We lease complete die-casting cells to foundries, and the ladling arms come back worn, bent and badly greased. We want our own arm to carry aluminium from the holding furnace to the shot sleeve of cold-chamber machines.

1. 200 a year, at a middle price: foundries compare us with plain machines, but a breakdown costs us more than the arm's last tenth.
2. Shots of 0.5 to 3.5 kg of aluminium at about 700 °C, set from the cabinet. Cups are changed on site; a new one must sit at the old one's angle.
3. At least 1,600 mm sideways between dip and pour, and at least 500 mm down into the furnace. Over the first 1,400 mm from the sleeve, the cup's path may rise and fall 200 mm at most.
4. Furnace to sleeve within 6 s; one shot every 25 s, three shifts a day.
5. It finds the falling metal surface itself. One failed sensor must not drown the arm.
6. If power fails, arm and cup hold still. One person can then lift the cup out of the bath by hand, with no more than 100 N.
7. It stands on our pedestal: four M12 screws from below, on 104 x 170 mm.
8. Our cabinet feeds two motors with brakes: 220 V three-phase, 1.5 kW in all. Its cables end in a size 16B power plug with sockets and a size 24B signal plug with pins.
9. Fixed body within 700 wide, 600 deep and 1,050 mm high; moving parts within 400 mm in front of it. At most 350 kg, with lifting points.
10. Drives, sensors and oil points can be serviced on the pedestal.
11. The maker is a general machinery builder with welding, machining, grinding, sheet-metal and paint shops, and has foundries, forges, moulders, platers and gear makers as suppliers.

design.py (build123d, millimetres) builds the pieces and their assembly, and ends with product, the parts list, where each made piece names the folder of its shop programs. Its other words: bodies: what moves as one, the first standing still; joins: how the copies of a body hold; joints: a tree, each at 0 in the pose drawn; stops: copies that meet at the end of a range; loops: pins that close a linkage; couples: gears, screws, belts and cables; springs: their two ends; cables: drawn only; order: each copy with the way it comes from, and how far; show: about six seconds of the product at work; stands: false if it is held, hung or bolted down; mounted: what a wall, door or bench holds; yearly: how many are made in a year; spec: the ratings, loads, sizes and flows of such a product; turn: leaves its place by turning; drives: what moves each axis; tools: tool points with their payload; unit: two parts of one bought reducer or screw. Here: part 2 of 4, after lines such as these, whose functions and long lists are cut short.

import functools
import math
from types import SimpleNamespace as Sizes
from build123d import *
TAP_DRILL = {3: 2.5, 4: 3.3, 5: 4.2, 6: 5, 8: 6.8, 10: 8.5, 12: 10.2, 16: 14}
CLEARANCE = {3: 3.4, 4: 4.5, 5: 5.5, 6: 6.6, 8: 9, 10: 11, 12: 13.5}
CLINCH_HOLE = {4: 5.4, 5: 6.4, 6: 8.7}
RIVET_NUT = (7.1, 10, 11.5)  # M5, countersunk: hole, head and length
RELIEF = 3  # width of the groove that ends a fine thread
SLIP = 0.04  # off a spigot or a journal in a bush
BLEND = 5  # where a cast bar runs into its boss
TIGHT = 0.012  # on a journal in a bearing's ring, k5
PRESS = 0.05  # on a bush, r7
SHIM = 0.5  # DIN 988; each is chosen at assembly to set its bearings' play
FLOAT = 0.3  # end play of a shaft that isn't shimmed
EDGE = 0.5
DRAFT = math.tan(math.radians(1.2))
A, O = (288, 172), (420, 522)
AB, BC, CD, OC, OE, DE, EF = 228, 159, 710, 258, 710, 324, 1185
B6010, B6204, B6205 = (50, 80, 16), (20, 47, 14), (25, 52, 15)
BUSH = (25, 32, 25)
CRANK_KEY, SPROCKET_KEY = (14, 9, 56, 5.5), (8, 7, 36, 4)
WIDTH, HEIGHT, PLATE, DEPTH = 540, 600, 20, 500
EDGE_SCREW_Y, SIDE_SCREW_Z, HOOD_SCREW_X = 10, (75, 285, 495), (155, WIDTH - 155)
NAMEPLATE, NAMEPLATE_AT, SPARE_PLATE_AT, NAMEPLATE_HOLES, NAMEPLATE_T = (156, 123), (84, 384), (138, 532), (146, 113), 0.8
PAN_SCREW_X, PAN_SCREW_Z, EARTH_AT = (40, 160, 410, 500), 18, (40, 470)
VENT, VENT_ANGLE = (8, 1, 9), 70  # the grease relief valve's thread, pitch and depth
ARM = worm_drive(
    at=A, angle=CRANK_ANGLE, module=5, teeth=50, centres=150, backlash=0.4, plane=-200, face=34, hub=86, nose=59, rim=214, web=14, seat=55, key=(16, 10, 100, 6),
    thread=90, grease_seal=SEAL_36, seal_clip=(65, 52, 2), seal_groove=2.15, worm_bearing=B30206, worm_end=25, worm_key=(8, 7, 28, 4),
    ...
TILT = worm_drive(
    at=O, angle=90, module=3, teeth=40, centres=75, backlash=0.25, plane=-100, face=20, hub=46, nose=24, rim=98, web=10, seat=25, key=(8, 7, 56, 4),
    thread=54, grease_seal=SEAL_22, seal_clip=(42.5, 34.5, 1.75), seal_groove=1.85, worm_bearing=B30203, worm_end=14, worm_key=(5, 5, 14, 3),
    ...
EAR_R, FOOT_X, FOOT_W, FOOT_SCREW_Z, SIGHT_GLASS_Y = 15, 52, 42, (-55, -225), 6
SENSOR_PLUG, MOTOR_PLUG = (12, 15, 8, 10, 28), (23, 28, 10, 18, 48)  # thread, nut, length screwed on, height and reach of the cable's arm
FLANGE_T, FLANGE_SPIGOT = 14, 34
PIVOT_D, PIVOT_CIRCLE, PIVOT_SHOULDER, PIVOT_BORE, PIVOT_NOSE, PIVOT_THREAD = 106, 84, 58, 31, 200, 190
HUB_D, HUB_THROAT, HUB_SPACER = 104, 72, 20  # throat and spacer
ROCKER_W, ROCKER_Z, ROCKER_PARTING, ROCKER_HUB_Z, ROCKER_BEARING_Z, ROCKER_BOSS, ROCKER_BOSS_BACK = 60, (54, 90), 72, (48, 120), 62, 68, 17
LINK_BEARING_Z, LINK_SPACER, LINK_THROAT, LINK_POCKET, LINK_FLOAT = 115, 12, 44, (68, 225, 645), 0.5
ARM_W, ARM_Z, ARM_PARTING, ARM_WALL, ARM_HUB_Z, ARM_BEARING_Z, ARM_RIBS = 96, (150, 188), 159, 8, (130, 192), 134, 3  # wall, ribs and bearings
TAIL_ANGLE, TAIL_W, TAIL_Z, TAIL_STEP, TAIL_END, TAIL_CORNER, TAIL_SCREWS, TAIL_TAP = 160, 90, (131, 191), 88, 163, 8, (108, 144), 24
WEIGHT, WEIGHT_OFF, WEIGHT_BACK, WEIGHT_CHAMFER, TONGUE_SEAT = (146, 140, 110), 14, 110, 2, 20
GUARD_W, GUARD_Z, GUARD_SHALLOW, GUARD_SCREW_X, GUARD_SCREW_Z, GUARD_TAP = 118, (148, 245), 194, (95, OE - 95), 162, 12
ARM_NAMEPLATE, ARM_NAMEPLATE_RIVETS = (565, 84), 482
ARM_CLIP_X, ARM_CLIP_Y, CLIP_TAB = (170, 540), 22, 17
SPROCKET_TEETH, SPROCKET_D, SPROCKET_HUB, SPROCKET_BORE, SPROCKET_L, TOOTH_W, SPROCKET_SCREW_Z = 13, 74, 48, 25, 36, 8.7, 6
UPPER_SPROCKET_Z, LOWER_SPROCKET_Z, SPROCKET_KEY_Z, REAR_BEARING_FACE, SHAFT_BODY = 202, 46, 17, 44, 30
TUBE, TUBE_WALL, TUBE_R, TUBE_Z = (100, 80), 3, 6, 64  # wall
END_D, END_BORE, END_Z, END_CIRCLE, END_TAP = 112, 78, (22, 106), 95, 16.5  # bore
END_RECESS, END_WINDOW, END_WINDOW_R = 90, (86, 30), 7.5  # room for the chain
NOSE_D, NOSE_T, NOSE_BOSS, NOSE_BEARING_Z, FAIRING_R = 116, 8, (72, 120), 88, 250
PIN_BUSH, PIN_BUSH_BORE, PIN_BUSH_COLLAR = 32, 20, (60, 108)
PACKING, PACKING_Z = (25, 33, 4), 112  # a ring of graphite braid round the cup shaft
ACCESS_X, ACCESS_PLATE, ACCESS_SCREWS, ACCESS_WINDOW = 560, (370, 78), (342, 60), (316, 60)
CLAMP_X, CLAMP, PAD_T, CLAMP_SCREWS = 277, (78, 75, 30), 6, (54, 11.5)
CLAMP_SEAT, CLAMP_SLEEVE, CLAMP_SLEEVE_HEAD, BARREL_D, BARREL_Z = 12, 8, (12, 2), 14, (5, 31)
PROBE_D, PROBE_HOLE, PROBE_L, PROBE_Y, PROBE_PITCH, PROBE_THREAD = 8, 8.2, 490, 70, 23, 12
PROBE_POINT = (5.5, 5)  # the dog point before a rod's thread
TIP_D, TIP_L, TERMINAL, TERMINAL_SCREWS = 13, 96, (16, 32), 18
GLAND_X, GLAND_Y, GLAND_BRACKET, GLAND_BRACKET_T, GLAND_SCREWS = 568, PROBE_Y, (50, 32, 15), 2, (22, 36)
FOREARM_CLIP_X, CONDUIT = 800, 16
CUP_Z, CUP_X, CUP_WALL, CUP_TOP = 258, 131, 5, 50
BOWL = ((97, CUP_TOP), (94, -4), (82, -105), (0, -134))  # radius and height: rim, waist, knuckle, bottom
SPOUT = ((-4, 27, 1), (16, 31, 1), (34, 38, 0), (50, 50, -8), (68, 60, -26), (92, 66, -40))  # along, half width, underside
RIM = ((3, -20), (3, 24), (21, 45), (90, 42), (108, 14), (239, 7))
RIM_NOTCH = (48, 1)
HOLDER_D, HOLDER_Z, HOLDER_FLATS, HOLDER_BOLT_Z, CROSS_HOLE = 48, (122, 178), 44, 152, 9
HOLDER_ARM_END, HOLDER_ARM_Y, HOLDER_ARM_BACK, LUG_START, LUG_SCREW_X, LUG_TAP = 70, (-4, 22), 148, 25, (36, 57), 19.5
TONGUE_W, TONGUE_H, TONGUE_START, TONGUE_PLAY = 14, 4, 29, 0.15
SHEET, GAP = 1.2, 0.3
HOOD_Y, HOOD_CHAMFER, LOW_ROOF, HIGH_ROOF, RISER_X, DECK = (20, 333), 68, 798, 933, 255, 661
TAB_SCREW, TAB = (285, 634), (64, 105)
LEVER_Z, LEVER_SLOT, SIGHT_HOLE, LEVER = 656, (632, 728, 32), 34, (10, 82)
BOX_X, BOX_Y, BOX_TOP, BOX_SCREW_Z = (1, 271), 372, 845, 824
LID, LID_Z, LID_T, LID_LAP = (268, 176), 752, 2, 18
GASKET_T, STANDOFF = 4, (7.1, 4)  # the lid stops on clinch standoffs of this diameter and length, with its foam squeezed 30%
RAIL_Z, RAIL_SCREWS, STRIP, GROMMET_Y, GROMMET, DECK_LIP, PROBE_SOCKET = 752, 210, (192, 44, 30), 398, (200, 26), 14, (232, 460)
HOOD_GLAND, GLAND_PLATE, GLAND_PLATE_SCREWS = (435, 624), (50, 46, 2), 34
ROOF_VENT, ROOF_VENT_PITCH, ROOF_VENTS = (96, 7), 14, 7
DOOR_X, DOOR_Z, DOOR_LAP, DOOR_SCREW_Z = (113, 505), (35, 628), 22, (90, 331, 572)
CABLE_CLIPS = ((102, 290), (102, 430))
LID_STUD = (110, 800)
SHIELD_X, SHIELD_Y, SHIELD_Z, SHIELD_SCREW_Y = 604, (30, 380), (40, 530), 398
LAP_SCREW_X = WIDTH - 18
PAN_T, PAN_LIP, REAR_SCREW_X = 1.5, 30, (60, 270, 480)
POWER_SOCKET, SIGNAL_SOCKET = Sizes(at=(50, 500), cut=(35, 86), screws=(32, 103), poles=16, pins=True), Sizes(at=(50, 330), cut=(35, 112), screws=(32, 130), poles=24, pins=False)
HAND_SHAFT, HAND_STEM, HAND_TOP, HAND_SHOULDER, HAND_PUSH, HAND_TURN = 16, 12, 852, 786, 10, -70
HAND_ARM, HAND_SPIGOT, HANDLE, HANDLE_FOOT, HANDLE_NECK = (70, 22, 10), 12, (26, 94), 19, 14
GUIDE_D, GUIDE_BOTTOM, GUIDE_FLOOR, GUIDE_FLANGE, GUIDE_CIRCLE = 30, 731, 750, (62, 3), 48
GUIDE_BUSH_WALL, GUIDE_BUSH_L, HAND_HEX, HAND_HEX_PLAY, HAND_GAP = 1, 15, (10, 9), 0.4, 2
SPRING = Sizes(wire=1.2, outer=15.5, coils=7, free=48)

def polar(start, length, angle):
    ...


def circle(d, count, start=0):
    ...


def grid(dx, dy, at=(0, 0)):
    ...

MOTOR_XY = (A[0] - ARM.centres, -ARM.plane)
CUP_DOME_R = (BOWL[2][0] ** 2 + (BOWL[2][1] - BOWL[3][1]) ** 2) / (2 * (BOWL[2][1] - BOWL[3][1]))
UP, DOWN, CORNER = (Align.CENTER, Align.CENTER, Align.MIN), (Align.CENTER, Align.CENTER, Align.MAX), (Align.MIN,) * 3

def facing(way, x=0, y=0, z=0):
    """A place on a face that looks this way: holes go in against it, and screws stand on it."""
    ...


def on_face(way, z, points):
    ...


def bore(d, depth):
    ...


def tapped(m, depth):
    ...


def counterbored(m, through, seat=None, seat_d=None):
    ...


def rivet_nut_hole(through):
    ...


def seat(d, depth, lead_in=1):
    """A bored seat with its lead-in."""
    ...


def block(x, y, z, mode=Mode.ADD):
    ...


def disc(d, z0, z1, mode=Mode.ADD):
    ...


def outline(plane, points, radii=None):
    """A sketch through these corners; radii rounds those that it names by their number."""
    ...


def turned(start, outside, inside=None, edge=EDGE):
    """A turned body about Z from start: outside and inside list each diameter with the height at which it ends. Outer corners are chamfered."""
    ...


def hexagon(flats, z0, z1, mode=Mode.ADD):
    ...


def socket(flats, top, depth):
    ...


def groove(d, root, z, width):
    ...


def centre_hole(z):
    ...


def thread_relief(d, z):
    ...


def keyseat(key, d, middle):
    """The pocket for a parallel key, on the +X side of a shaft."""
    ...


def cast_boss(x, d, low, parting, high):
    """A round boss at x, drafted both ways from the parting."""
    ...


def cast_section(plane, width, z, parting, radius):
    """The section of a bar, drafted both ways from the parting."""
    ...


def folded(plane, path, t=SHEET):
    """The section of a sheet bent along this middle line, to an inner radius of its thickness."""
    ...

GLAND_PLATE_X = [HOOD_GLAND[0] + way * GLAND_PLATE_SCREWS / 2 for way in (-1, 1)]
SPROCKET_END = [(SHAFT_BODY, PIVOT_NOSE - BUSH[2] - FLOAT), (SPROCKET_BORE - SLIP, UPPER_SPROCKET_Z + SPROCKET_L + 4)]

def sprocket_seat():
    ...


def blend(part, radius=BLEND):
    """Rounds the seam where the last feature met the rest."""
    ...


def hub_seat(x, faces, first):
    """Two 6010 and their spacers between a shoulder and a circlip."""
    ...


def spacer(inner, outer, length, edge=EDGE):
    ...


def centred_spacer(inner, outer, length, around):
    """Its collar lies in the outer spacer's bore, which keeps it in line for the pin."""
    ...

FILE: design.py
def make_hub_inner_spacer():
    return centred_spacer(B6010[0] + 0.2, PIVOT_SHOULDER, HUB_SPACER, HUB_THROAT)


def make_hub_outer_spacer():
    return spacer(HUB_THROAT, B6010[1] - 0.2, HUB_SPACER)


def make_dust_ring():
    """Spaces the rocker's bearings from the main arm's, and shuts the gap between the hubs."""
    start = ROCKER_BEARING_Z + 2 * B6010[2] + HUB_SPACER
    with BuildPart() as ring:
        turned(start, [(PIVOT_SHOULDER, ROCKER_HUB_Z[1] + 1), (HUB_D - 8, ARM_HUB_Z[0] - 1), (PIVOT_SHOULDER, ARM_BEARING_Z)], [(B6010[0] + 0.2, ARM_BEARING_Z)])
    return ring.part


TAIL = Rot(0, 0, TAIL_ANGLE)
TAIL_MIDDLE = sum(TAIL_Z) / 2
GUARD_PAD = GUARD_W / 2 - SHEET - 0.05
GUARD_HOLES = [facing(way, x, side * GUARD_PAD, GUARD_SCREW_Z) for way, side in (("-Y", -1), ("+Y", 1)) for x in GUARD_SCREW_X]
TAIL_HOLES = [TAIL * facing("-Y", x, 0, TAIL_MIDDLE) for x in TAIL_SCREWS]
TONGUE_HOLES = [facing("-Y", x, -TAIL_W / 2, TAIL_MIDDLE) for x in TAIL_SCREWS]
ARM_CLIP_HOLES = [facing("-Z", x, ARM_CLIP_Y - CLIP_TAB, ARM_Z[0]) for x in ARM_CLIP_X]


def main_arm_casting(stock=0):
    bay = (OE - HUB_D - 20 + ARM_WALL) / (ARM_RIBS + 1)
    with BuildPart() as arm:
        extrude(cast_section(Plane.YZ, ARM_W, ARM_Z, ARM_PARTING, 3), OE)
        with BuildSketch(Plane.XY.offset(ARM_Z[1])):  # open toward the chain, with cross ribs
            with Locations((OE / 2, 0)):
                with GridLocations(bay, 0, ARM_RIBS + 1, 1):
                    RectangleRounded(bay - ARM_WALL, ARM_W - 2 * ARM_WALL, 14)
        extrude(amount=ARM_PARTING + 1 - ARM_Z[1], taper=3, mode=Mode.SUBTRACT)
        fillet(arm.edges().filter_by_position(Axis.Z, ARM_PARTING + 0.9, ARM_PARTING + 1.1).filter_by(lambda e: e.bounding_box().size.Z < 0.01), 5)
        for x in (0, OE):
            cast_boss(x, HUB_D, ARM_HUB_Z[0] - stock, ARM_PARTING, ARM_HUB_Z[1] + stock)
            blend(arm, BLEND - 1)
        sections = []
        for z in (TAIL_Z[0], ARM_PARTING, TAIL_Z[1]):
            lean = abs(z - ARM_PARTING) * DRAFT
            spare = stock + 1 - lean if stock else 0
            corners = [(0, lean - TAIL_W / 2), (TAIL_STEP + spare, lean - TAIL_W / 2), (TAIL_STEP + spare, -spare), (TAIL_END + spare, -spare), (TAIL_END + spare, TAIL_W / 2 - lean), (0, TAIL_W / 2 - lean)]
            sections.append(outline(Plane(Pos(0, 0, z) * TAIL), corners, {2: TAIL_CORNER}))
        loft(sections, ruled=True)
        for x in GUARD_SCREW_X:
            for side in (-1, 1):
                for z in (ARM_Z[0] + 3, ARM_PARTING, ARM_Z[1] - 12):
                    lean = abs(z - ARM_PARTING) * DRAFT
                    reach = GUARD_PAD + (stock - lean if stock else 0)
                    with BuildSketch(Plane.XY.offset(z)):
                        with Locations((x, side * (reach + ARM_W / 2 - 4) / 2)):
                            Rectangle(24 - 2 * lean, reach - ARM_W / 2 + 4)
                loft(ruled=True)
    return arm.part


def make_main_arm():
    with BuildPart() as arm:
        add(main_arm_casting())
        for x in (0, OE):
            hub_seat(x, ARM_HUB_Z, ARM_BEARING_Z)
        with Locations(*TAIL_HOLES):
            bore(12, TAIL_TAP)
            bore(TAP_DRILL[12], TAIL_W / 2 + 1)
        with Locations(*GUARD_HOLES):
            tapped(6, GUARD_TAP)
        with Locations(*ARM_CLIP_HOLES):
            bore(5, ARM_PARTING + 1 - ARM_Z[0])
    return arm.part


def make_counterweight():
    """Drawn along the tail."""
    with BuildPart() as weight:
        block((TAIL_END, TAIL_END + WEIGHT[0]), (WEIGHT_OFF - WEIGHT[1] / 2, WEIGHT_OFF + WEIGHT[1] / 2), (WEIGHT_BACK, WEIGHT_BACK + WEIGHT[2]))
        chamfer(weight.edges().filter_by(Axis.Z), WEIGHT_CHAMFER)
        chamfer(weight.edges().filter_by(Axis.Z, reverse=True), WEIGHT_CHAMFER)
    return weight.part


def make_counterweight_tongue():
    """Welded to the weight; it lies in the tail's step."""
    with BuildPart() as tongue:
        block((TAIL_STEP + 1, TAIL_END), (-TAIL_W / 2, 0), TAIL_Z)
        fillet(tongue.edges().filter_by(Axis.Z).sort_by_distance((TAIL_STEP, 0, TAIL_MIDDLE))[0], TAIL_CORNER)
        with Locations(*TONGUE_HOLES):
            counterbored(12, TAIL_W / 2, TONGUE_SEAT)
    return tongue.part


def make_chain_cover_face():
    with BuildPart() as face:
        with BuildSketch(Plane.XY.offset(GUARD_Z[1] - SHEET)):
            with Locations((OE / 2, 0)):
                SlotCenterToCenter(OE, GUARD_W)
                with GridLocations(ARM_NAMEPLATE_RIVETS, 0, 2, 1):
                    Circle(1.6, mode=Mode.SUBTRACT)
        extrude(amount=SHEET)
    return face.part


def make_chain_cover_rim():
    """One strip round both ends, with its seam over the tail, where it is cut away."""
    with BuildPart() as rim:
        with BuildSketch(Plane.XY.offset(GUARD_Z[0])):
            with Locations((OE / 2, 0)):
                SlotCenterToCenter(OE, GUARD_W)
                SlotCenterToCenter(OE, GUARD_W - 2 * SHEET, mode=Mode.SUBTRACT)
        extrude(amount=GUARD_Z[1] - SHEET - GUARD_Z[0])
        block((-GUARD_W, 4), (-GUARD_W, GUARD_W), (GUARD_Z[0], GUARD_SHALLOW), Mode.SUBTRACT)
        block((-GUARD_W, 0), (-0.1, 0.1), GUARD_Z, Mode.SUBTRACT)
        with Locations(*[hole * Pos(0, 0, SHEET + 1) for hole in GUARD_HOLES]):
            bore(CLEARANCE[6] + 0.4, SHEET + 2)
    return rim.part


def make_arm_nameplate():
    with BuildPart() as plate:
        with BuildSketch():
            SlotOverall(*ARM_NAMEPLATE)
            with GridLocations(ARM_NAMEPLATE_RIVETS, 0, 2, 1):
                Circle(1.6, mode=Mode.SUBTRACT)
        extrude(amount=NAMEPLATE_T)
    return plate.part


# ======== Forearm

TUBE_TOP, TUBE_FRONT, TUBE_BACK = TUBE[0] / 2, TUBE_Z + TUBE[1] / 2, TUBE_Z - TUBE[1] / 2
TUBE_START = math.sqrt((END_D / 2) ** 2 - (TUBE_TOP - TUBE_WALL) ** 2)
ACCESS_HOLES = grid(*ACCESS_SCREWS, (ACCESS_X, 0))
GLAND_BRACKET_HOLES = [facing("+Y", GLAND_X - GLAND_SCREWS[0], TUBE_TOP, TUBE_Z + way * GLAND_SCREWS[1] / 2) for way in (-1, 1)]
FOREARM_CLIP_HOLE = facing("+Y", FOREARM_CLIP_X, TUBE_TOP, TUBE_Z - CLIP_TAB)
ON_TUBE = facing("+Y", CLAMP_X, TUBE_TOP, TUBE_Z)
RIVET_NUT_HOLES = [*on_face("+Z", TUBE_FRONT, ACCESS_HOLES), *GLAND_BRACKET_HOLES, FOREARM_CLIP_HOLE]
CLAMP_HOLES = [(way * CLAMP_SCREWS[0] / 2, -CLAMP_SCREWS[1]) for way in (-1, 1)]


def make_forearm_tube():
    with BuildPart() as tube:
        with BuildSketch(Plane.YZ.offset(TUBE_START)):
            with Locations((0, TUBE_Z)):
                RectangleRounded(*TUBE, TUBE_R)
                RectangleRounded(TUBE[0] - 2 * TUBE_WALL, TUBE[1] - 2 * TUBE_WALL, TUBE_R - TUBE_WALL, mode=Mode.SUBTRACT)
        extrude(amount=EF - 2 * TUBE_START)
        with Locations((0, 0, TUBE_FRONT), (EF, 0, TUBE_FRONT)):
            bore(END_D, TUBE[1])
        with Locations((EF - DE, 0, TUBE_FRONT)):
            bore(PIN_BUSH + 0.2, TUBE[1])
        with BuildSketch(Plane.XY.offset(TUBE_FRONT)):
            with Locations((ACCESS_X, 0)):
                RectangleRounded(*ACCESS_WINDOW, 10)
        extrude(amount=-TUBE_WALL, mode=Mode.SUBTRACT)
        with Locations(*RIVET_NUT_HOLES):
            rivet_nut_hole(TUBE_WALL)
    return tube.part


def make_forearm_end():
    """The round housing at nose and elbow; the chain leaves it toward +X."""
    with BuildPart() as end:
        turned(END_Z[0], [(END_D, END_Z[1])], [(END_BORE, END_Z[1])])
        disc(END_RECESS, TUBE_Z - END_WINDOW[1] / 2, TUBE_Z + END_WINDOW[1] / 2, Mode.SUBTRACT)
        with BuildSketch(Plane.YZ):
            with Locations((0, TUBE_Z)):
                RectangleRounded(*END_WINDOW, END_WINDOW_R)
        extrude(amount=END_D, mode=Mode.SUBTRACT)
        with Locations(*on_face("+Z", END_Z[1], circle(END_CIRCLE, 4)), *on_face("-Z", END_Z[0], circle(END_CIRCLE, 4))):
            tapped(8, END_TAP)
    return end.part


def make_fairing():
    """The weld's cap, dressed so that the tube's top runs into the housing."""
    r, high = END_D / 2, TUBE_TOP + FAIRING_R
    run = math.sqrt((r + FAIRING_R) ** 2 - high**2)
    with BuildPart() as fairing:
        with BuildSketch(Plane.XY.offset(TUBE_BACK + TUBE_R)):
            Polygon((run * TUBE_TOP / high, TUBE_TOP), (run, TUBE_TOP), (run, high), align=None)
            Circle(r, mode=Mode.SUBTRACT)
            with Locations((run, high)):
                Circle(FAIRING_R - 0.1, mode=Mode.SUBTRACT)
        extrude(amount=TUBE[1] - 2 * TUBE_R)
    return fairing.part


def make_pin_bush():
    with BuildPart() as bush:
        turned(END_Z[0], [(PIN_BUSH, TUBE_FRONT), PIN_BUSH_COLLAR], [(PIN_BUSH_BORE, PIN_BUSH_COLLAR[1])])
    return bush.part


def make_probe_pad():
    with BuildPart() as pad:
        with BuildSketch():
            RectangleRounded(CLAMP[0], TUBE[1] - 2 * TUBE_R, 3)
            with Locations(*CLAMP_HOLES):
                Circle(2.5, mode=Mode.SUBTRACT)
        extrude(amount=PAD_T)
    return pad.part


def make_nose_flange():
    pocket = NOSE_BEARING_Z + B6205[2] + FLOAT
    with BuildPart() as flange:
        turned(NOSE_BEARING_Z, [(END_BORE - SLIP, END_Z[1]), (NOSE_D, END_Z[1] + NOSE_T), NOSE_BOSS], [(B6205[1], pocket), (LINK_THROAT + 1, pocket + 3), (B6205[0] + 1, NOSE_BOSS[1])], 1)
        disc(PACKING[1], PACKING_Z, PACKING_Z + PACKING[2], Mode.SUBTRACT)
        with Locations(*on_face("+Z", END_Z[1] + NOSE_T, circle(END_CIRCLE, 4))):
            bore(CLEARANCE[8], NOSE_T)
    return flange.part


def make_rear_flange():
    pocket = REAR_BEARING_FACE - B6204[2]
    with BuildPart() as flange:
        turned(END_Z[0] - NOSE_T, [(END_D, END_Z[0]), (END_BORE - SLIP, REAR_BEARING_FACE)], [(0, pocket - 8), (B6204[1] - 7, pocket), (B6204[1] - TIGHT, REAR_BEARING_FACE)], 1)
        with Locations(*on_face("+Z", END_Z[0], circle(END_CIRCLE, 4))):
            bore(CLEARANCE[8], NOSE_T)
    return flange.part


def make_elbow_sleeve():
    with BuildPart() as sleeve:
        turned(END_Z[1] - 8, [(END_BORE - SLIP, END_Z[1]), (END_D + 2, END_Z[1] + FLANGE_T), (PIVOT_SHOULDER, ARM_BEARING_Z), (B6010[0], PIVOT_NOSE)],
               [(PIVOT_BORE, PIVOT_NOSE - BUSH[2]), (BUSH[1], PIVOT_NOSE)], 1)
        thread_relief(B6010[0], PIVOT_THREAD - RELIEF)
        with Locations(*on_face("+Z", END_Z[1] + FLANGE_T, circle(END_CIRCLE, 4))):
            counterbored(8, FLANGE_T)
    return sleeve.part


SHAFT_BACK, LOWER_KEY_Z = REAR_BEARING_FACE - B6204[2] - 1, LOWER_SPROCKET_Z + SPROCKET_KEY_Z
LOWER_END = [(B6204[0], REAR_BEARING_FACE), (SPROCKET_BORE, LOWER_SPROCKET_Z + SPROCKET_L)]


def make_elbow_shaft():
    with BuildPart() as shaft:
        turned(SHAFT_BACK, LOWER_END + SPROCKET_END)
        keyseat(SPROCKET_KEY, SPROCKET_BORE, LOWER_KEY_Z)
        sprocket_seat()
    return shaft.part


def make_cup_shaft():
    with BuildPart() as shaft:
        turned(SHAFT_BACK, LOWER_END + [(SHAFT_BODY, NOSE_BEARING_Z), (B6205[0], NOSE_BEARING_Z + B6205[2] + 3), (B6205[0] - SLIP, HOLDER_Z[1] + 1)])
        keyseat(SPROCKET_KEY, SPROCKET_BORE, LOWER_KEY_Z)
        centre_hole(HOLDER_Z[1] + 1)
        with Locations(facing("+Y", 0, B6205[0], HOLDER_BOLT_Z)):
            bore(CROSS_HOLE, 2 * B6205[0])
    return shaft.part


def make_access_plate():
    with BuildPart() as plate:
        with BuildSketch():
            RectangleRounded(*ACCESS_PLATE, 10)
            with Locations(*grid(*ACCESS_SCREWS)):
                Circle(CLEARANCE[5] / 2, mode=Mode.SUBTRACT)
        extrude(amount=SHEET)
    return plate.part


PROBE_HEIGHT = PROBE_Y - TUBE_TOP - PAD_T
PROBE_ACROSS = (-PROBE_PITCH, 0, PROBE_PITCH)
PROBE_HOLE_Z = PROBE_HEIGHT + (PROBE_HOLE - PROBE_D) / 2  # a rod lies on its hole's floor
TERMINAL_HOLES = [facing("+Y", 0, TERMINAL[0] / 2, way * TERMINAL_SCREWS / 2) for way in (-1, 1)]


def make_probe_clamp():
    """Only insulates the rods from the forearm: every screw bears on steel."""
    with BuildPart() as clamp:
        Box(*CLAMP, align=UP)
        with Locations(*[facing("+X", CLAMP[0] / 2, y, PROBE_HOLE_Z) for y in PROBE_ACROSS]):
            bore(PROBE_HOLE, CLAMP[0])
        with Locations(*[(0, y, CLAMP[2]) for y in PROBE_ACROSS]):
            bore(BARREL_D, CLAMP[2] - BARREL_Z[0])
        with Locations(*on_face("+Z", CLAMP[2], CLAMP_HOLES)):
            bore(CLAMP_SLEEVE, CLAMP[2])
            bore(CLAMP_SLEEVE_HEAD[0], CLAMP_SEAT)
    return clamp.part


def make_probe_barrel():
    """Stands in the clamp with a rod through it; its set screw grips the rod steel on steel, whatever the PTFE does."""
    with BuildPart() as barrel:
        turned(BARREL_Z[0], [(BARREL_D - 0.1, BARREL_Z[1])])
        with Locations(facing("+X", BARREL_D / 2, 0, PROBE_HOLE_Z)):
            bore(PROBE_HOLE, BARREL_D)
        disc(6, PROBE_HOLE_Z, BARREL_Z[1], Mode.SUBTRACT)
    return barrel.part


def make_probe_clamp_sleeve():
    """Takes the screw's preload down to the pad; its head keeps the clamp on."""
    with BuildPart() as sleeve:
        top = CLAMP[2] - CLAMP_SEAT + CLAMP_SLEEVE_HEAD[1]
        turned(0, [(CLAMP_SLEEVE - 0.2, CLAMP[2] - CLAMP_SEAT), (CLAMP_SLEEVE_HEAD[0] - 0.4, top)], [(CLEARANCE[5], top)], 0.2)
    return sleeve.part


def make_probe_rod():
    """The two with tips wet with the nose 40 over the melt; the arm, creeping at a fifth of its speed, stops within 17.
    The middle one is the back-up: it wets 21 deeper, and still stops the arm with the nose dry."""
    with BuildPart() as rod:
        turned(-PROBE_POINT[1], [(PROBE_POINT[0], 0), (PROBE_D, PROBE_L)])
    return rod.part


def make_probe_tip():
    """Screwed tight with the floor of its hole on the rod's dog point: no thread lock bears the melt's heat."""
    r = TIP_D / 2
    with BuildPart() as tip:
        revolve(outline(Plane.XZ, [(0, -TIP_L), (2.5, -TIP_L), (r, -30), (r, -EDGE), (r - EDGE, 0), (0, 0)], {1: 2}), Axis.Z)
        bore(PROBE_D, PROBE_THREAD + 1)
        bore(TAP_DRILL[PROBE_D], PROBE_THREAD + PROBE_POINT[1])
    return tip.part


def make_probe_terminal():
    """One screw clamps the rod against the bore, the other the lead's ferrule."""
    with BuildPart() as sleeve:
        turned(-TERMINAL[1] / 2, [(TERMINAL[0], TERMINAL[1] / 2)], [(PROBE_HOLE, TERMINAL[1] / 2)])
        with Locations(*TERMINAL_HOLES):
            bore(4, TERMINAL[0] / 2)
    return sleeve.part


def make_gland_bracket():
    """Drawn on the tube's top: the foot points to -X, the upright stands along Z and tapers to a round top."""
    t, (width, foot, r), high = GLAND_BRACKET_T, GLAND_BRACKET, GLAND_Y - TUBE_TOP
    side, rise = width / 2, high - 4 * t
    apex = 4 * t + side * math.tan(math.atan2(rise, side) + math.asin(r / math.hypot(rise, side)))
    with BuildPart() as bracket:
        extrude(folded(Plane.XZ, [(-foot, t / 2), (t / 2, t / 2), (t / 2, apex)], t), side, both=True)
        fillet(bracket.edges().filter_by(Axis.Z).group_by(Axis.X)[0], 6)
        extrude(outline(Plane.YZ, [(-side, -1), (side, -1), (side, 4 * t), (0, apex), (-side, 4 * t)], {3: r}), 2 * foot, both=True, mode=Mode.INTERSECT)
        with Locations(facing("+X", t, 0, high)):
            bore(20.4, t)
        with Locations(*[(-GLAND_SCREWS[0], way * GLAND_SCREWS[1] / 2, t) for way in (-1, 1)]):
            bore(CLEARANCE[5], t)
    return bracket.part


# ======== Cup

LUG_Y, TONGUE_Z = sum(HOLDER_ARM_Y) / 2, HOLDER_Z[1] - TONGUE_H
LUG_HOLES = [(x, LUG_Y) for x in LUG_SCREW_X]


def make_cup_holder():
    with BuildPart() as holder:
        with BuildSketch(Plane.XY.offset(HOLDER_Z[0])):
            Circle(HOLDER_D / 2)
            Rectangle(HOLDER_D, HOLDER_FLATS, mode=Mode.INTERSECT)
        extrude(amount=HOLDER_ARM_BACK - HOLDER_Z[0])
        with BuildSketch(Plane.XY.offset(HOLDER_ARM_BACK)) as arm:
            Circle(HOLDER_D / 2)
            Rectangle(HOLDER_D, HOLDER_FLATS, mode=Mode.INTERSECT)
            with Locations((0, HOLDER_ARM_Y[0])):
                Rectangle(HOLDER_ARM_END, HOLDER_ARM_Y[1] - HOLDER_ARM_Y[0], align=CORNER[:2])
            fillet(arm.vertices().sort_by_distance((HOLDER_D / 2, HOLDER_ARM_Y[0], 0))[0], 11)
        extrude(amount=HOLDER_Z[1] - HOLDER_ARM_BACK)
        with BuildSketch(Plane.XY.offset(TONGUE_Z - EDGE)):  # the groove for the cup's tongue
            SlotCenterPoint((HOLDER_ARM_END, LUG_Y), (TONGUE_START - 0.5, LUG_Y), TONGUE_W)
        extrude(amount=TONGUE_H + EDGE, mode=Mode.SUBTRACT)
        with Locations(facing("-Z", z=HOLDER_Z[0])):
            seat(B6205[0], HOLDER_Z[1] - HOLDER_Z[0], EDGE)
        with Locations(facing("+Y", 0, HOLDER_FLATS / 2, HOLDER_BOLT_Z)):
            bore(CROSS_HOLE, HOLDER_FLATS)
        with Locations(*on_face("-Z", HOLDER_ARM_BACK, LUG_HOLES)):
            counterbored(8, HOLDER_Z[1] - HOLDER_ARM_BACK)
    return holder.part


def cup_body(wall=0, top=CUP_TOP):
    """Bowl and spout as one solid; with a wall, the room inside."""
    (rim_r, _), (waist_r, waist), (knuckle_r, knuckle), (_, bottom) = BOWL
    with BuildPart() as body:
        with BuildSketch(Plane((CUP_X, 0, CUP_Z))) as half:
            with BuildLine():
                rise = (rim_r - waist_r) * (top - waist) / (CUP_TOP - waist)
                Polyline((0, bottom + wall), (0, top), (waist_r + rise - wall, top), (waist_r - wall, waist), (knuckle_r - wall * 0.85, knuckle + wall * 0.6))
                RadiusArc((0, bottom + wall), (knuckle_r - wall * 0.85, knuckle + wall * 0.6), wall - CUP_DOME_R)
            make_face()
            fillet(half.vertices().sort_by_distance((knuckle_r, knuckle, 0))[0], 22 - wall)
            fillet(half.vertices().sort_by_distance((waist_r, waist, 0))[0], 150 - wall)
        revolve(axis=Axis((CUP_X, 0, CUP_Z), (0, 1, 0)))
        for x, half_width, low in SPOUT:
            b, low = half_width - wall * (1.15 if x > 20 else 1), low + wall * (1.3 if x > 40 else 1)
            with BuildSketch(Plane((x - bool(wall) * (x < 0), 0, CUP_Z), (0, 0, -1), (1, 0, 0))):
                with BuildLine():
                    deep = CUP_TOP - low
                    side = [(b, CUP_TOP), (0.95 * b, CUP_TOP - 0.4 * deep), (0.72 * b, CUP_TOP - 0.82 * deep)]
                    Spline(*side, (0, low), *[(-u, v) for u, v in side[::-1]])
                    Line((-b, CUP_TOP), (b, CUP_TOP))
                make_face()
        loft()
        fillet([e for e in body.edges(Select.NEW) if e.center().Y < CUP_TOP - 1], 20 + wall)
    return body.part


def cup_lug(stock=0):
    """Drafted, like all of the cup, from the parting through its middle."""
    with BuildPart() as lug:
        extrude(outline(Plane.XY.offset(CUP_Z), grid(HOLDER_ARM_END - LUG_START + 3, HOLDER_ARM_Y[1] - HOLDER_ARM_Y[0] + 3, ((LUG_START + HOLDER_ARM_END) / 2, LUG_Y))), TONGUE_Z - stock - CUP_Z, taper=1.2)
    return lug.part


def cup_trim():
    """All that lies over the rim and before the lip; the notch at the back spills the excess."""
    top, end = CUP_TOP + 25, RIM[-1][0]
    with BuildPart() as trim:
        extrude(outline(Plane.XY.offset(CUP_Z), [*RIM, (end, top), (-25, top), (-25, RIM[0][1])], {1: 8, 2: 12, 3: 5}), BOWL[0][0] + 16, both=True, taper=1.2)
        extrude(outline(Plane.XY.offset(CUP_Z), grid(40, 30, (end - 22, RIM_NOTCH[1] + 15))), RIM_NOTCH[0] / 2, both=True, taper=5)
    return trim.part


def make_cup():
    """Leaves the melt with 3.5 kg of aluminium tipped 27 degrees back, its notch level with the probes' tips, or with 0.5 kg at 64. The tongue on its lug sets its angle in the holder, and takes the torque."""
    with BuildPart() as cup:
        add(cup_body())
        add(cup_lug())
        add(cup_body(CUP_WALL), mode=Mode.SUBTRACT)
        add(cup_trim(), mode=Mode.SUBTRACT)
        with BuildSketch(Plane.XY.offset(TONGUE_Z)):
            with Locations((LUG_START - 5, LUG_Y)):
                Rectangle(HOLDER_ARM_END - LUG_START + 7, 2 * TONGUE_W + 4, align=(Align.MIN, Align.CENTER))
            with Locations((TONGUE_START, LUG_Y)):
                Rectangle(HOLDER_ARM_END, TONGUE_W - TONGUE_PLAY, align=(Align.MIN, Align.CENTER), mode=Mode.SUBTRACT)
        extrude(amount=TONGUE_H, mode=Mode.SUBTRACT)
        with Locations(*on_face("-Z", TONGUE_Z, LUG_HOLES)):
            tapped(8, LUG_TAP)
    return cup.part


# ======== Covers

HALF = SHEET / 2
CHAMFER_Y = HOOD_Y[0] + HOOD_CHAMFER
SIDE_X = (("-X", -SHEET), ("+X", WIDTH + SHEET))
BOX_MIDDLE = sum(BOX_X) / 2
GUIDE_SCREWS = [(MOTOR_XY[0] + x, MOTOR_XY[1] + y) for x, y in circle(GUIDE_CIRCLE, 3, HAND_TURN + 60)]
RAIL_HOLES = [facing("+Y", BOX_MIDDLE + way * RAIL_SCREWS / 2, BOX_Y + SHEET, RAIL_Z) for way in (-1, 1)]
LID_HOLES = [(BOX_MIDDLE + i * (LID[0] - LID_LAP) / 2, LID_Z + j * (LID[1] - LID_LAP) / 2) for i in (-1, 0, 1) for j in (-1, 0, 1) if i or j]
LID_Y, LID_WINDOW = DEPTH + STANDOFF[1], (LID[0] - 2 * LID_LAP, LID[1] - 2 * LID_LAP, 5)
DOOR_SCREWS = [(x, z) for x in (DOOR_X[0] + DOOR_LAP / 2, DOOR_X[1] - DOOR_LAP / 2) for z in DOOR_SCREW_Z]
BACK_NUTS = [(LAP_SCREW_X, z) for z in SIDE_SCREW_Z] + DOOR_SCREWS
SOCKET_HOLES = [p for s in (POWER_SOCKET, SIGNAL_SOCKET) for p in grid(*s.screws, s.at)]
DOOR_MIDDLE, DOOR = (sum(DOOR_X) / 2, sum(DOOR_Z) / 2), (DOOR_X[1] - DOOR_X[0], DOOR_Z[1] - DOOR_Z[0])


def trim_side(way, x, top):
    """Cuts a side cover to the hood, and holes it for its screws."""
    block((x - 40, x + 40), (0, CHAMFER_Y), (HEIGHT, HIGH_ROOF), Mode.SUBTRACT)
    block((-5, WIDTH + 5), (HOOD_Y[1], DEPTH + 5), (DECK, top), Mode.SUBTRACT)
    with Locations(*[facing(way, x, y, z) for y, z in [TAB_SCREW, *((EDGE_SCREW_Y, z) for z in SIDE_SCREW_Z)]]):
        bore(CLEARANCE[6] + 0.4, SHEET)

def make_body_cover():
    """Left side and back in one sheet. It stays on the machine, with the deck, the sockets and all the wiring."""
    with BuildPart() as cover:
        extrude(folded(Plane.XY, [(-HALF, 1), (-HALF, DEPTH + HALF), (WIDTH - 2, DEPTH + HALF)]), LOW_ROOF, dir=(0, 0, 1))
        trim_side(*SIDE_X[0], LOW_ROOF)
        with BuildSketch(Plane.YZ):
            with Locations((MOTOR_XY[1], sum(LEVER_SLOT[:2]) / 2)):
                SlotOverall(LEVER_SLOT[1] - LEVER_SLOT[0], LEVER_SLOT[2], rotation=90)
            with Locations((MOTOR_XY[1], A[1] + SIGHT_GLASS_Y)):
                Circle(SIGHT_HOLE / 2)
        extrude(amount=-SHEET, mode=Mode.SUBTRACT)
        with Locations(*[facing("+Y", x, DEPTH + SHEET, z) for x, z in BACK_NUTS]):
            bore(CLINCH_HOLE[6], SHEET)
        with Locations(*[facing("+Y", x, DEPTH + SHEET, PAN_SCREW_Z) for x in REAR_SCREW_X]):
            bore(CLEARANCE[6] + 0.4, SHEET)
        with BuildSketch(Plane.XZ.offset(-DEPTH)):
            with Locations(DOOR_MIDDLE):
                RectangleRounded(DOOR[0] - 2 * DOOR_LAP, DOOR[1] - 2 * DOOR_LAP, 12)
            for s in (POWER_SOCKET, SIGNAL_SOCKET):
                with Locations(s.at):
                    RectangleRounded(*s.cut, 2)
            with Locations(*SOCKET_HOLES):
                Circle(CLINCH_HOLE[4] / 2)
            with Locations(*CABLE_CLIPS):
                Circle(2.5)
        extrude(amount=-SHEET, mode=Mode.SUBTRACT)
    return cover.part


def make_service_door():
    """Behind it lie cams, switches, encoders, plugs, oil ports and grease nipples; its slots let in the motors' cooling air."""
    with BuildPart() as door:
        with BuildSketch(Plane.XZ.offset(-DEPTH - SHEET)):
            with Locations(DOOR_MIDDLE):
                RectangleRounded(*DOOR, 8)
            with Locations((DOOR_MIDDLE[0], DOOR_Z[0] + 100), (DOOR_MIDDLE[0], DOOR_Z[1] - 100)):
                with GridLocations(110, 20, 3, 5):
                    SlotOverall(90, 7, mode=Mode.SUBTRACT)
            with Locations(*DOOR_SCREWS):
                Circle((CLEARANCE[6] + 0.4) / 2, mode=Mode.SUBTRACT)
        extrude(amount=-SHEET)
    return door.part


def make_side_cover():
    """The furnace side; its flange laps over the back."""
    lap = DEPTH + SHEET + HALF
    with BuildPart() as cover:
        extrude(folded(Plane.XY, [(WIDTH + HALF, 1), (WIDTH + HALF, lap), (LAP_SCREW_X - 12, lap)]), HIGH_ROOF, dir=(0, 0, 1))
        trim_side(*SIDE_X[1], HIGH_ROOF)
        with Locations(*[facing("+X", WIDTH + SHEET, SHIELD_SCREW_Y, z) for z in SIDE_SCREW_Z]):
            bore(CLINCH_HOLE[6], SHEET)
        with Locations(*[facing("+Y", LAP_SCREW_X, lap + HALF, z) for z in SIDE_SCREW_Z]):
            bore(CLEARANCE[6] + 0.4, SHEET)
    return cover.part


def roof_line():
    """All that lies over the undersides of the two roofs, as seen from the front."""
    return outline(Plane.XZ, [(-5, LOW_ROOF - SHEET), (RISER_X + SHEET, LOW_ROOF - SHEET), (RISER_X + SHEET, HIGH_ROOF - SHEET), (WIDTH + 5, HIGH_ROOF - SHEET), (WIDTH + 5, HIGH_ROOF + 5), (-5, HIGH_ROOF + 5)],
                   {1: 2 * SHEET, 2: SHEET})


def make_hood_front():
    notch = [HOOD_GLAND[0] + way * (GLAND_PLATE[0] / 2 + GAP) for way in (-1, 1)]
    flange = (HOOD_CHAMFER + 17, notch[0] - 2)
    y, inset = HOOD_Y[0] + HALF, 1
    with BuildPart() as front:
        path = [(inset, CHAMFER_Y), (HOOD_CHAMFER + inset - HALF, y), (WIDTH - HOOD_CHAMFER - inset + HALF, y), (WIDTH - inset, CHAMFER_Y)]
        extrude(folded(Plane.XY.offset(HEIGHT), path), HIGH_ROOF - HEIGHT, dir=(0, 0, 1))
        extrude(roof_line(), DEPTH, both=True, mode=Mode.SUBTRACT)
        block((flange[0] - 2, flange[1] + 2), (0, CHAMFER_Y), (HEIGHT, HEIGHT + 5), Mode.SUBTRACT)
        extrude(folded(Plane.YZ.offset(flange[0]), [(2, HEIGHT + HALF), (y, HEIGHT + HALF), (y, HEIGHT + 10)]), flange[1] - flange[0], dir=(1, 0, 0))
        with Locations(*[(x, EDGE_SCREW_Y, HEIGHT + SHEET) for x in HOOD_SCREW_X]):
            bore(CLEARANCE[6] + 0.4, SHEET)
        block(notch, (0, CHAMFER_Y), (HEIGHT, HEIGHT + GLAND_PLATE[1] + GAP), Mode.SUBTRACT)
    return front.part


def make_gland_plate():
    """Fills the notch in the hood's front, so that the conduit stays on the front plate when the hood is lifted."""
    width, high, t = GLAND_PLATE
    y = HOOD_Y[0] + t / 2
    with BuildPart() as plate:
        extrude(folded(Plane.YZ.offset(HOOD_GLAND[0]), [(2, HEIGHT + t / 2), (y, HEIGHT + t / 2), (y, HEIGHT + high)], t), width / 2, both=True)
        with Locations(*[(x, EDGE_SCREW_Y, HEIGHT + t) for x in GLAND_PLATE_X]):
            bore(CLEARANCE[6], t)
        with Locations(facing("-Y", HOOD_GLAND[0], HOOD_Y[0], HOOD_GLAND[1])):
            bore(20.4, t)
    return plate.part


def make_hood_roof():
    with BuildPart() as roof:
        path = [(GAP, LOW_ROOF - HALF), (RISER_X + HALF, LOW_ROOF - HALF), (RISER_X + HALF, HIGH_ROOF - HALF), (WIDTH - GAP, HIGH_ROOF - HALF)]
        extrude(folded(Plane.XZ.offset(-HOOD_Y[0]), path), HOOD_Y[1] - HOOD_Y[0], dir=(0, 1, 0))
        for x, way in ((0, 1), (WIDTH, -1)):
            extrude(outline(Plane.XY.offset(DECK), [(x, HOOD_Y[0]), (x + way * HOOD_CHAMFER, HOOD_Y[0]), (x, CHAMFER_Y)]), HIGH_ROOF, dir=(0, 0, 1), mode=Mode.SUBTRACT)
        with Locations((*MOTOR_XY, LOW_ROOF)):
            bore(GUIDE_D + 0.5, SHEET)
        with Locations(*on_face("+Z", LOW_ROOF, GUIDE_SCREWS)):
            bore(CLINCH_HOLE[5], SHEET)
        with BuildSketch(Plane.XY.offset(HIGH_ROOF)):  # the tilt motor's fan draws through these
            with Locations((O[0] - TILT.centres, -TILT.plane)):
                with GridLocations(0, ROOF_VENT_PITCH, 1, ROOF_VENTS):
                    SlotOverall(*ROOF_VENT)
        extrude(amount=-SHEET, mode=Mode.SUBTRACT)
    return roof.part


def make_hood_back():
    """The hood's rear wall; it reaches down before the deck's lip."""
    with BuildPart() as back:
        block((GAP, WIDTH - GAP), (HOOD_Y[1] - SHEET, HOOD_Y[1]), (DECK - DECK_LIP, HIGH_ROOF))
        extrude(roof_line(), DEPTH, both=True, mode=Mode.SUBTRACT)
    return back.part


def make_deck():
    """Welded into the body cover behind the hood; it is the terminal box's floor."""
    lip = HOOD_Y[1] + 2 * GAP + HALF
    with BuildPart() as deck:
        extrude(folded(Plane.YZ, [(lip, DECK - DECK_LIP), (lip, DECK - HALF), (DEPTH, DECK - HALF)]), WIDTH - 2, dir=(1, 0, 0))
        chamfer(deck.edges().filter_by(Axis.Z).sort_by_distance((0, DEPTH, DECK))[0], SHEET)
        with Locations((*PROBE_SOCKET, DECK)):
            bore(SENSOR_PLUG[0] + 0.4, SHEET)
        with BuildSketch(Plane.XY.offset(DECK)):
            with Locations((BOX_MIDDLE, GROMMET_Y)):
                SlotOverall(GROMMET[0] + 6, GROMMET[1] + 6)
        extrude(amount=-SHEET, mode=Mode.SUBTRACT)
    return deck.part


def make_hood_corner():
    with BuildPart() as corner:
        extrude(outline(Plane.XY, [(0, 0), (HOOD_CHAMFER + 4, 0), (0, HOOD_CHAMFER + 4)], {1: 1, 2: 1}), -SHEET)
    return corner.part


def make_hood_tab():
    """Welded to the hood's rear wall; its origin is the nut for the side screw."""
    reach = HOOD_Y[1] - SHEET - TAB_SCREW[0]
    with BuildPart() as tab:
        extrude(outline(Plane.XY, [(reach - TAB[0], -18), (reach, -18), (reach, TAB[1] - 18), (reach - 20, TAB[1] - 18), (reach - TAB[0], 18)], {0: 5, 4: 5}), -SHEET)
        bore(CLINCH_HOLE[6], SHEET)
    return tab.part


def make_terminal_box():
    """Front and sides. The front carries the terminal rail, and the bolt that earths box, deck and body cover."""
    top = BOX_TOP - SHEET
    with BuildPart() as box:
        path = [(BOX_X[0] + HALF, DEPTH), (BOX_X[0] + HALF, BOX_Y + HALF), (BOX_X[1] - HALF, BOX_Y + HALF), (BOX_X[1] - HALF, DEPTH)]
        extrude(folded(Plane.XY.offset(DECK), path), top - DECK, dir=(0, 0, 1))
        fillet(box.edges().filter_by(Axis.X).group_by(Axis.Y)[-1].group_by(Axis.Z)[-1], SHEET)
        with Locations(facing("-Y", BOX_MIDDLE, BOX_Y, BOX_SCREW_Z)):
            bore(CLEARANCE[6], SHEET)
        with Locations(*RAIL_HOLES):
            bore(5, SHEET)
    return box.part


def make_terminal_box_roof():
    """Roof and back in one sheet, seam-welded all round, so that the box opens only by the window in its back."""
    with BuildPart() as roof:
        extrude(folded(Plane.YZ.offset(BOX_X[0]), [(BOX_Y, BOX_TOP - HALF), (DEPTH + HALF, BOX_TOP - HALF), (DEPTH + HALF, DECK)]), BOX_X[1] - BOX_X[0], dir=(1, 0, 0))
        fillet(roof.edges().filter_by(Axis.Z).group_by(Axis.Y)[0], 2 * SHEET)
        with BuildSketch(Plane.XZ.offset(-DEPTH)):
            with Locations((BOX_MIDDLE, LID_Z)):
                RectangleRounded(*LID_WINDOW)
            with Locations(*LID_HOLES):
                Circle(STANDOFF[0] / 2)
        extrude(amount=-SHEET, mode=Mode.SUBTRACT)
    return roof.part


def make_lid_gasket():
    """One frame of closed-cell EPDM, stuck on round the window; drawn at its free thickness."""
    with BuildPart() as gasket:
        with BuildSketch(Plane.XZ.offset(-DEPTH - SHEET)):
            with Locations((BOX_MIDDLE, LID_Z)):
                RectangleRounded(*LID, 8)
                RectangleRounded(*LID_WINDOW, mode=Mode.SUBTRACT)
            with Locations(*LID_HOLES):
                Circle(STANDOFF[0] / 2 + GAP, mode=Mode.SUBTRACT)
        extrude(amount=-GASKET_T)
    return gasket.part


def make_terminal_lid():
    with BuildPart() as lid:
        with BuildSketch(Plane.XZ.offset(-LID_Y)):
            with Locations((BOX_MIDDLE, LID_Z)):
                RectangleRounded(*LID, 8)
            with Locations(*LID_HOLES):
                Circle(CLEARANCE[5] / 2, mode=Mode.SUBTRACT)
            with Locations(LID_STUD):
                Circle(3, mode=Mode.SUBTRACT)
        extrude(amount=-LID_T)
    return lid.part


def make_heat_shield():
    """Stands off the furnace side, open above and below."""
    foot, face = WIDTH + SHEET + HALF, SHIELD_X - HALF
    with BuildPart() as shield:
        path = [(foot, 1), (foot, SHIELD_Y[0]), (face, SHIELD_Y[0]), (face, SHIELD_Y[1]), (foot, SHIELD_Y[1]), (foot, SHIELD_SCREW_Y + 12)]
        extrude(folded(Plane.XY.offset(SHIELD_Z[0]), path), SHIELD_Z[1] - SHIELD_Z[0], dir=(0, 0, 1))
        with Locations(*[facing("+X", foot + HALF, y, z) for y in (EDGE_SCREW_Y, SHIELD_SCREW_Y) for z in SIDE_SCREW_Z]):
            bore(CLEARANCE[6] + 0.4, SHEET)
    return shield.part


def make_floor_pan():
    t, notch = PAN_T, FOOT_X + FOOT_W / 2 + 6
    with BuildPart() as pan:
        path = [(PLATE + t / 2, PAN_LIP), (PLATE + t / 2, t / 2), (DEPTH - t / 2, t / 2), (DEPTH - t / 2, PAN_LIP)]
        extrude(folded(Plane.YZ.offset(2), path, t), WIDTH - 4, dir=(1, 0, 0))
        block((A[0] - notch, A[0] + notch), (0, 6 - ARM.back), (0, PAN_LIP), Mode.SUBTRACT)
        with Locations(*[facing("+Y", x, PLATE + t, PAN_SCREW_Z) for x in PAN_SCREW_X]):
            bore(CLEARANCE[6] + 0.4, t)
        with Locations(*[facing("+Y", x, DEPTH, PAN_SCREW_Z) for x in REAR_SCREW_X]):
            bore(CLINCH_HOLE[6], t)
    return pan.part


# ======== Hand crank and brake lever

HAND_ARM_Z = HAND_TOP - HAND_ARM[2]
GUIDE_TOP = LOW_ROOF + GUIDE_FLANGE[1]
HAND_STEM_END = A[1] + ARM.motor_at + ARM.motor_h + 1 + HAND_GAP
HAND_CLIP = (11.5, 1.1)  # DIN 471, 12: groove and its width


def hand_crank_blank():
    with BuildPart() as blank:
        turned(HAND_STEM_END, [(HAND_STEM - SLIP, HAND_SHOULDER), (HAND_SHAFT - SLIP, HAND_ARM_Z), (HAND_SPIGOT - 0.2, HAND_TOP)], edge=1)
        groove(HAND_STEM, HAND_CLIP[0], GUIDE_BOTTOM - HAND_CLIP[1], HAND_CLIP[1])
    return blank.part


def make_hand_crank_shaft():
    """Pushed down, its hexagon enters the socket in the motor's rear shaft."""
    with BuildPart() as shaft:
        add(hand_crank_blank())
        with BuildSketch(Plane.XY.offset(HAND_STEM_END)):
            Circle(HAND_STEM)
            RegularPolygon(HAND_HEX[0] / 2, 6, major_radius=False, mode=Mode.SUBTRACT)
        extrude(amount=HAND_HEX[1], mode=Mode.SUBTRACT)
    return shaft.part


def make_hand_crank_arm():
    with BuildPart() as arm:
        with BuildSketch():
            with Locations((HAND_ARM[0] / 2, 0)):
                RectangleRounded(HAND_ARM[0] + HAND_ARM[1], HAND_ARM[1], 1)
            Circle(HAND_SPIGOT / 2, mode=Mode.SUBTRACT)
            with Locations((HAND_ARM[0], 0)):
                Circle(4, mode=Mode.SUBTRACT)
        extrude(amount=HAND_ARM[2])
    return arm.part


def make_handle():
    """A machine handle after DIN 39, with an M8 stud."""
    r, high = HANDLE[0] / 2, HANDLE[1]
    with BuildPart() as handle:
        with BuildSketch(Plane.XZ):
            with BuildLine():
                Polyline((0, high), (0, -12), (3.2, -12), (4, -11.2), (4, -2.5), (3.1, -2.5), (3.1, 0), (HANDLE_FOOT / 2, 0), (HANDLE_FOOT / 2, HANDLE_NECK))
                ThreePointArc((HANDLE_FOOT / 2, HANDLE_NECK), (8.2, 26), (10, 40))
                ThreePointArc((10, 40), (r, 62), (7, high - 5))
                RadiusArc((7, high - 5), (0, high), -7.4)
            make_face()
        revolve(axis=Axis.Z)
    return handle.part


def make_hand_crank_guide():
    """As long as the crank's throw, with a PTFE-lined bush at each end, so that a push on the handle doesn't cock the shaft."""
    with BuildPart() as guide:
        turned(GUIDE_BOTTOM, [(GUIDE_D, LOW_ROOF), (GUIDE_FLANGE[0], GUIDE_TOP)],
               [(HAND_STEM + 2 * GUIDE_BUSH_WALL, GUIDE_BOTTOM + GUIDE_BUSH_L), (HAND_STEM + 0.5, GUIDE_FLOOR), (HAND_SHAFT + 0.5, GUIDE_TOP - GUIDE_BUSH_L), (HAND_SHAFT + 2 * GUIDE_BUSH_WALL, GUIDE_TOP)])
        with Locations(*on_face("+Z", GUIDE_TOP, circle(GUIDE_CIRCLE, 3))):
            bore(CLEARANCE[5], GUIDE_FLANGE[1])
    return guide.part


def make_hand_crank_spring():
    with BuildPart() as spring:
        Cylinder(SPRING.outer / 2, HAND_SHOULDER - GUIDE_FLOOR, align=UP)
        Cylinder(SPRING.outer / 2 - SPRING.wire, HAND_SHOULDER - GUIDE_FLOOR, align=UP, mode=Mode.SUBTRACT)
    return spring.part


def make_brake_lever():
    """Screwed into the arm motor's release yoke; the brake's own springs return it."""
    with BuildPart() as lever:
        turned(-14, [LEVER], edge=1)
    return lever.part


# ======== Bought parts

HEX = {5: (8, 3.5), 6: (10, 4), 8: (13, 5.3), 12: (18, 7.5), 16: (24, 10), 20: (30, 12.5)}
LUG_T, LUG_END, FIT_BOLT, WASHER_T, SERRATED, NUT_M6 = 1, (0, 21, 3), (60, 43.5), 1.6, (6.4, 11, 0.7), 5.2
PROBE_SOCKET_L, CONNECTOR_L, MOTOR_BOX = 14, 12, 42
YOKE_R, YOKE_Z = 84, LEVER_Z - A[1] - ARM.motor_at  # the arm motor's brake release yoke


def hex_head(flats, high):
    hexagon(flats, 0, high)
    r, drop = flats / 2, 0.062 * flats
    revolve(outline(Plane.XZ, [(0, 0), (r, 0), (1.16 * r, drop), (1.16 * r, high - drop), (r, high), (0, high)]), Axis.Z, mode=Mode.INTERSECT)


def shank(m, length):
    tip = min(0.12 * m, 0.6)
    revolve(outline(Plane.XZ, [(0, -length), (m / 2 - tip, -length), (m / 2, tip - length), (m / 2, 0), (0, 0)]), Axis.Z)


@functools.cache
def make_cap_screw(m, length):
    head, key = {3: (5.5, 2.5), 4: (7, 3), 5: (8.5, 4), 6: (10, 5), 8: (13, 6), 10: (16, 8), 12: (18, 10)}[m]
    with BuildPart() as screw:
        Cylinder(head / 2, m, align=UP)
        chamfer(screw.edges().sort_by(Axis.Z)[-1], 0.09 * m)
        socket(key, m, 0.55 * m)
        shank(m, length)
    return screw.part


@functools.cache
def make_button_screw(m, length):
    head, high, key = {3: (5.7, 1.65, 2), 5: (9.5, 2.75, 3), 6: (10.5, 3.3, 4)}[m]
    r = head / 2
    with BuildPart() as screw:
        revolve(outline(Plane.XZ, [(0, 0), (r, 0), (r, 0.15 * high), (0.9 * r, 0.4 * high), (0.47 * r, high), (0, high)]), Axis.Z)
        socket(key, high, 0.6 * high)
        shank(m, length)
    return screw.part


@functools.cache
def make_hex_bolt(m, length):
    with BuildPart() as bolt:
        hex_head(*HEX[m])
        shank(m, length)
    return bolt.part


@functools.cache
def make_set_screw(m, length):
    with BuildPart() as screw:
        shank(m, length)
        socket(m / 2, 0, 0.39 * length)
    return screw.part


@functools.cache
def make_nut(m, high, flats=None):
    with BuildPart() as nut:
        hex_head(flats or HEX[m][0], high)
        disc(m, 0, high, Mode.SUBTRACT)
    return nut.part


@functools.cache
def make_clinch_nut(m):
    body, high = {4: (7.9, 2), 5: (8.7, 2), 6: (11, 4)}[m]
    with BuildPart() as nut:
        disc(body, 0, high)
        disc(CLINCH_HOLE[m], -0.9, 0)
        disc(m, -0.9, high, Mode.SUBTRACT)
    return nut.part


def make_rivet_nut():
    hole, head, length = RIVET_NUT
    with BuildPart() as nut:
        revolve(outline(Plane.XZ, [(2.7, 0), (head / 2, 0), (hole / 2, (hole - head) / 2), (hole / 2, -length), (2.5, -length), (2.5, -4.5), (2.7, -4.5)]), Axis.Z)
    return nut.part


def make_standoff():
    return make_washer(5, *STANDOFF)


def make_stud(m, length):
    with BuildPart() as stud:
        turned(0, [(m, length)], edge=0.2)
    return stud.part


def make_fit_bolt():
    """DIN 609 M8 x 60: its plain shank fills the reamed hole."""
    with BuildPart() as bolt:
        hex_head(*HEX[8])
        disc(CROSS_HOLE, -FIT_BOLT[1], 0)
        shank(8, FIT_BOLT[0])
    return bolt.part


def make_washer(inner, outer, t):
    with BuildPart() as washer:
        disc(outer, 0, t)
        disc(inner, 0, t, Mode.SUBTRACT)
    return washer.part


def make_earth_lug():
    """A ring terminal for M6; the wire leaves it toward +Y."""
    with BuildPart() as lug:
        disc(11, 0, LUG_T)
        block((-2.5, 2.5), (0, 14), (0, LUG_T))
        with Locations(facing("+Y", 0, LUG_END[1], LUG_END[2])):
            Cylinder(LUG_END[2], 10, align=DOWN)
            bore(4, 6)
        disc(6.4, 0, LUG_T, Mode.SUBTRACT)
    return lug.part


def make_shim(size):
    with BuildPart() as shim:
        disc(size[1] - 0.2, 0, SHIM)
        disc(size[0] + 0.2, 0, SHIM, Mode.SUBTRACT)
    return shim.part


def make_rivet(grip):
    with BuildPart() as rivet:
        head = [(2.6, 0), (2.2, 0.9), (1.2, 1.6), (0, 1.8)]
        revolve(outline(Plane.XZ, [(1.5, -grip), (1.5, 0), *head, *[(r, -grip - z) for r, z in head[::-1]]]), Axis.Z)
    return rivet.part


def make_lock_nut():
    """KM10 slotted nut, DIN 981, M50 x 1.5: a face of 61, and a 30 degree chamfer to 70."""
    with BuildPart() as nut:
        revolve(outline(Plane.XZ, [(25, 0), (30.5, 0), (35, 2.6), (35, 11), (25, 11)]), Axis.Z)
        with PolarLocations(35, 4):
            Box(5, 6, 11, align=UP, mode=Mode.SUBTRACT)
    return nut.part


@functools.cache
def make_bearing(size):
    """Inner ring with its raceway; and outer ring with the row of balls and the seals."""
    d, outside, width = size
    race, row_r, ball_r = d + 0.32 * (outside - d), (d + outside) / 4, 0.15 * (outside - d)
    with BuildPart() as inner:
        turned(0, [(race, width)], [(d, width)])
        with Locations((0, 0, width / 2)):
            Torus(row_r, ball_r + 0.25, mode=Mode.SUBTRACT)
    with BuildPart() as outer:
        lip = outside - 0.32 * (outside - d)
        turned(0, [(outside, width)], [(lip, 0.8), (race + 0.5, width - 0.8), (lip, width)])
        with Locations((0, 0, width / 2)):
            Torus(row_r, ball_r)
    return inner.part, outer.part


@functools.cache
def make_taper_bearing(size):
    """Cone with its rollers, and cup; the cone's back is at Z = 0."""
    d, outside, width = size
    wide, narrow = d + 0.8 * (outside - d), d + 0.55 * (outside - d)
    with BuildPart() as cone:
        rib = d + 0.36 * (outside - d)
        revolve(outline(Plane.XZ, [(d / 2 + EDGE, 0), (rib / 2, 0), (rib / 2, 2), (wide / 2, 2), (narrow / 2, width - 2), (rib / 2 - 1, width - 2), (rib / 2 - 1, width - 1), (d / 2, width - 1), (d / 2, EDGE)]), Axis.Z)
    with BuildPart() as cup:
        revolve(outline(Plane.XZ, [(wide / 2 + 0.03, 2), (outside / 2, 2), (outside / 2, width - EDGE), (outside / 2 - EDGE, width), (narrow / 2 + 0.03, width), (narrow / 2 + 0.03, width - 2)]), Axis.Z)
    return cone.part, cup.part


@functools.cache
def make_seal(size):
    """A rotary lip seal, open toward -Z."""
    d, outside, width = size
    with BuildPart() as seal:
        r, big = d / 2, outside / 2 + 0.15  # DIN 3760 press allowance
        revolve(outline(Plane.XZ, [(big, 0), (big, width), (r + 1, width), (r + 1, 3), (r, 2), (r + 1, 1), (r + 2.5, 1), (r + 2.5, width - 2), (big - 2, width - 2), (big - 2, 0)]), Axis.Z)
    return seal.part


def make_bush():
    return spacer(BUSH[0], BUSH[1] + PRESS, BUSH[2])


def make_guide_bush(d):
    return spacer(d, d + 2 * GUIDE_BUSH_WALL + PRESS, GUIDE_BUSH_L, 0.2)


@functools.cache
def make_key(key):
    """Drawn as it lies in its shaft: the bottom on X = 0, its length along Z."""
    with BuildPart() as bar:
        with BuildSketch(Plane.YZ):
            SlotOverall(key[2], key[0], rotation=90)
        extrude(amount=key[1])
    return bar.part


def make_circlip(root, back, t):
    """A ring with two eyes on +X; back is the diameter that stands out of the groove."""
    middle = (root + back) / 4 + math.copysign(abs(back - root) / 8, back - root)
    eye = abs(back - root) * 0.36
    with BuildPart() as clip:
        with BuildSketch():
            Circle(max(root, back) / 2)
            with Locations(*[polar((0, 0), root / 2 + math.copysign(eye + 0.4, back - root), way * math.degrees(2.4 * eye / middle)) for way in (-1, 1)]) as eyes:
                Circle(eye)
            Circle(min(root, back) / 2, mode=Mode.SUBTRACT)
            with Locations(*eyes.local_locations):
                Circle(eye)
                Circle(eye / 2.4, mode=Mode.SUBTRACT)
            Rectangle(max(root, back), 2.6 * eye, align=(Align.MIN, Align.CENTER), mode=Mode.SUBTRACT)
        extrude(amount=t)
    return clip.part


def make_eyebolt():
    """DIN 580 M12."""
    with BuildPart() as eyebolt:
        turned(0, [(30, 10)], edge=1.5)
        with Locations(facing("+Y", z=28)):
            Torus(21, 6)
        shank(12, 20.5)
    return eyebolt.part


def make_plug(m, flats, high, length, cap=0):
    with BuildPart() as plug:
        hex_head(flats, high)
        shank(m, length)
        if cap:
            disc(flats - 3, high, high + cap)
    return plug.part


def make_grease_nipple():
    """DIN 71412 A, M6."""
    with BuildPart() as nipple:
        hex_head(7, 3)
        turned(3, [(4, 6), (6.5, 10)], edge=1)
        shank(6, 5.5)
        disc(2, -5.5, 10, Mode.SUBTRACT)
    return nipple.part


def make_relief_valve():
    """A sprung poppet, shut, that lets grease out and nothing in."""
    with BuildPart() as valve:
        hex_head(10, 5)
        turned(5, [(7, 8)])
        shank(VENT[0], 6)
        disc(4, -6, 3, Mode.SUBTRACT)
    return valve.part


def make_drain_cock():
    """A small ball valve, shut, with its tail for a hose."""
    with BuildPart() as cock:
        hex_head(14, 22)
        turned(22, [(7.5, 34), (9, 38)])
        block((-2, 2), (-13, 0), (4, 20))
        shank(10, 8)
        disc(5.5, -8, 8, Mode.SUBTRACT)
        disc(5.5, 14, 38, Mode.SUBTRACT)
    return cock.part


@functools.cache
def make_angled_plug(size):
    """A keyed round plug; the socket's end is at the origin, and the cable leaves toward +Y."""
    d, nut, engaged, high, reach = size
    with BuildPart() as plug:
        turned(-engaged, [(nut, 2), (nut - 2, high + nut / 2)], [(d, 0), (0, high + nut / 2)], 0.3)
        with Locations(facing("+Y", 0, reach, high)):
            Cylinder(nut / 2 - 2, reach, align=DOWN)
    return plug.part


def make_probe_socket():
    """An M12 panel socket, with the panel under Z = 0."""
    with BuildPart() as housing:
        hex_head(17, 4)
        turned(-9, [(SENSOR_PLUG[0], PROBE_SOCKET_L)])
    return housing.part
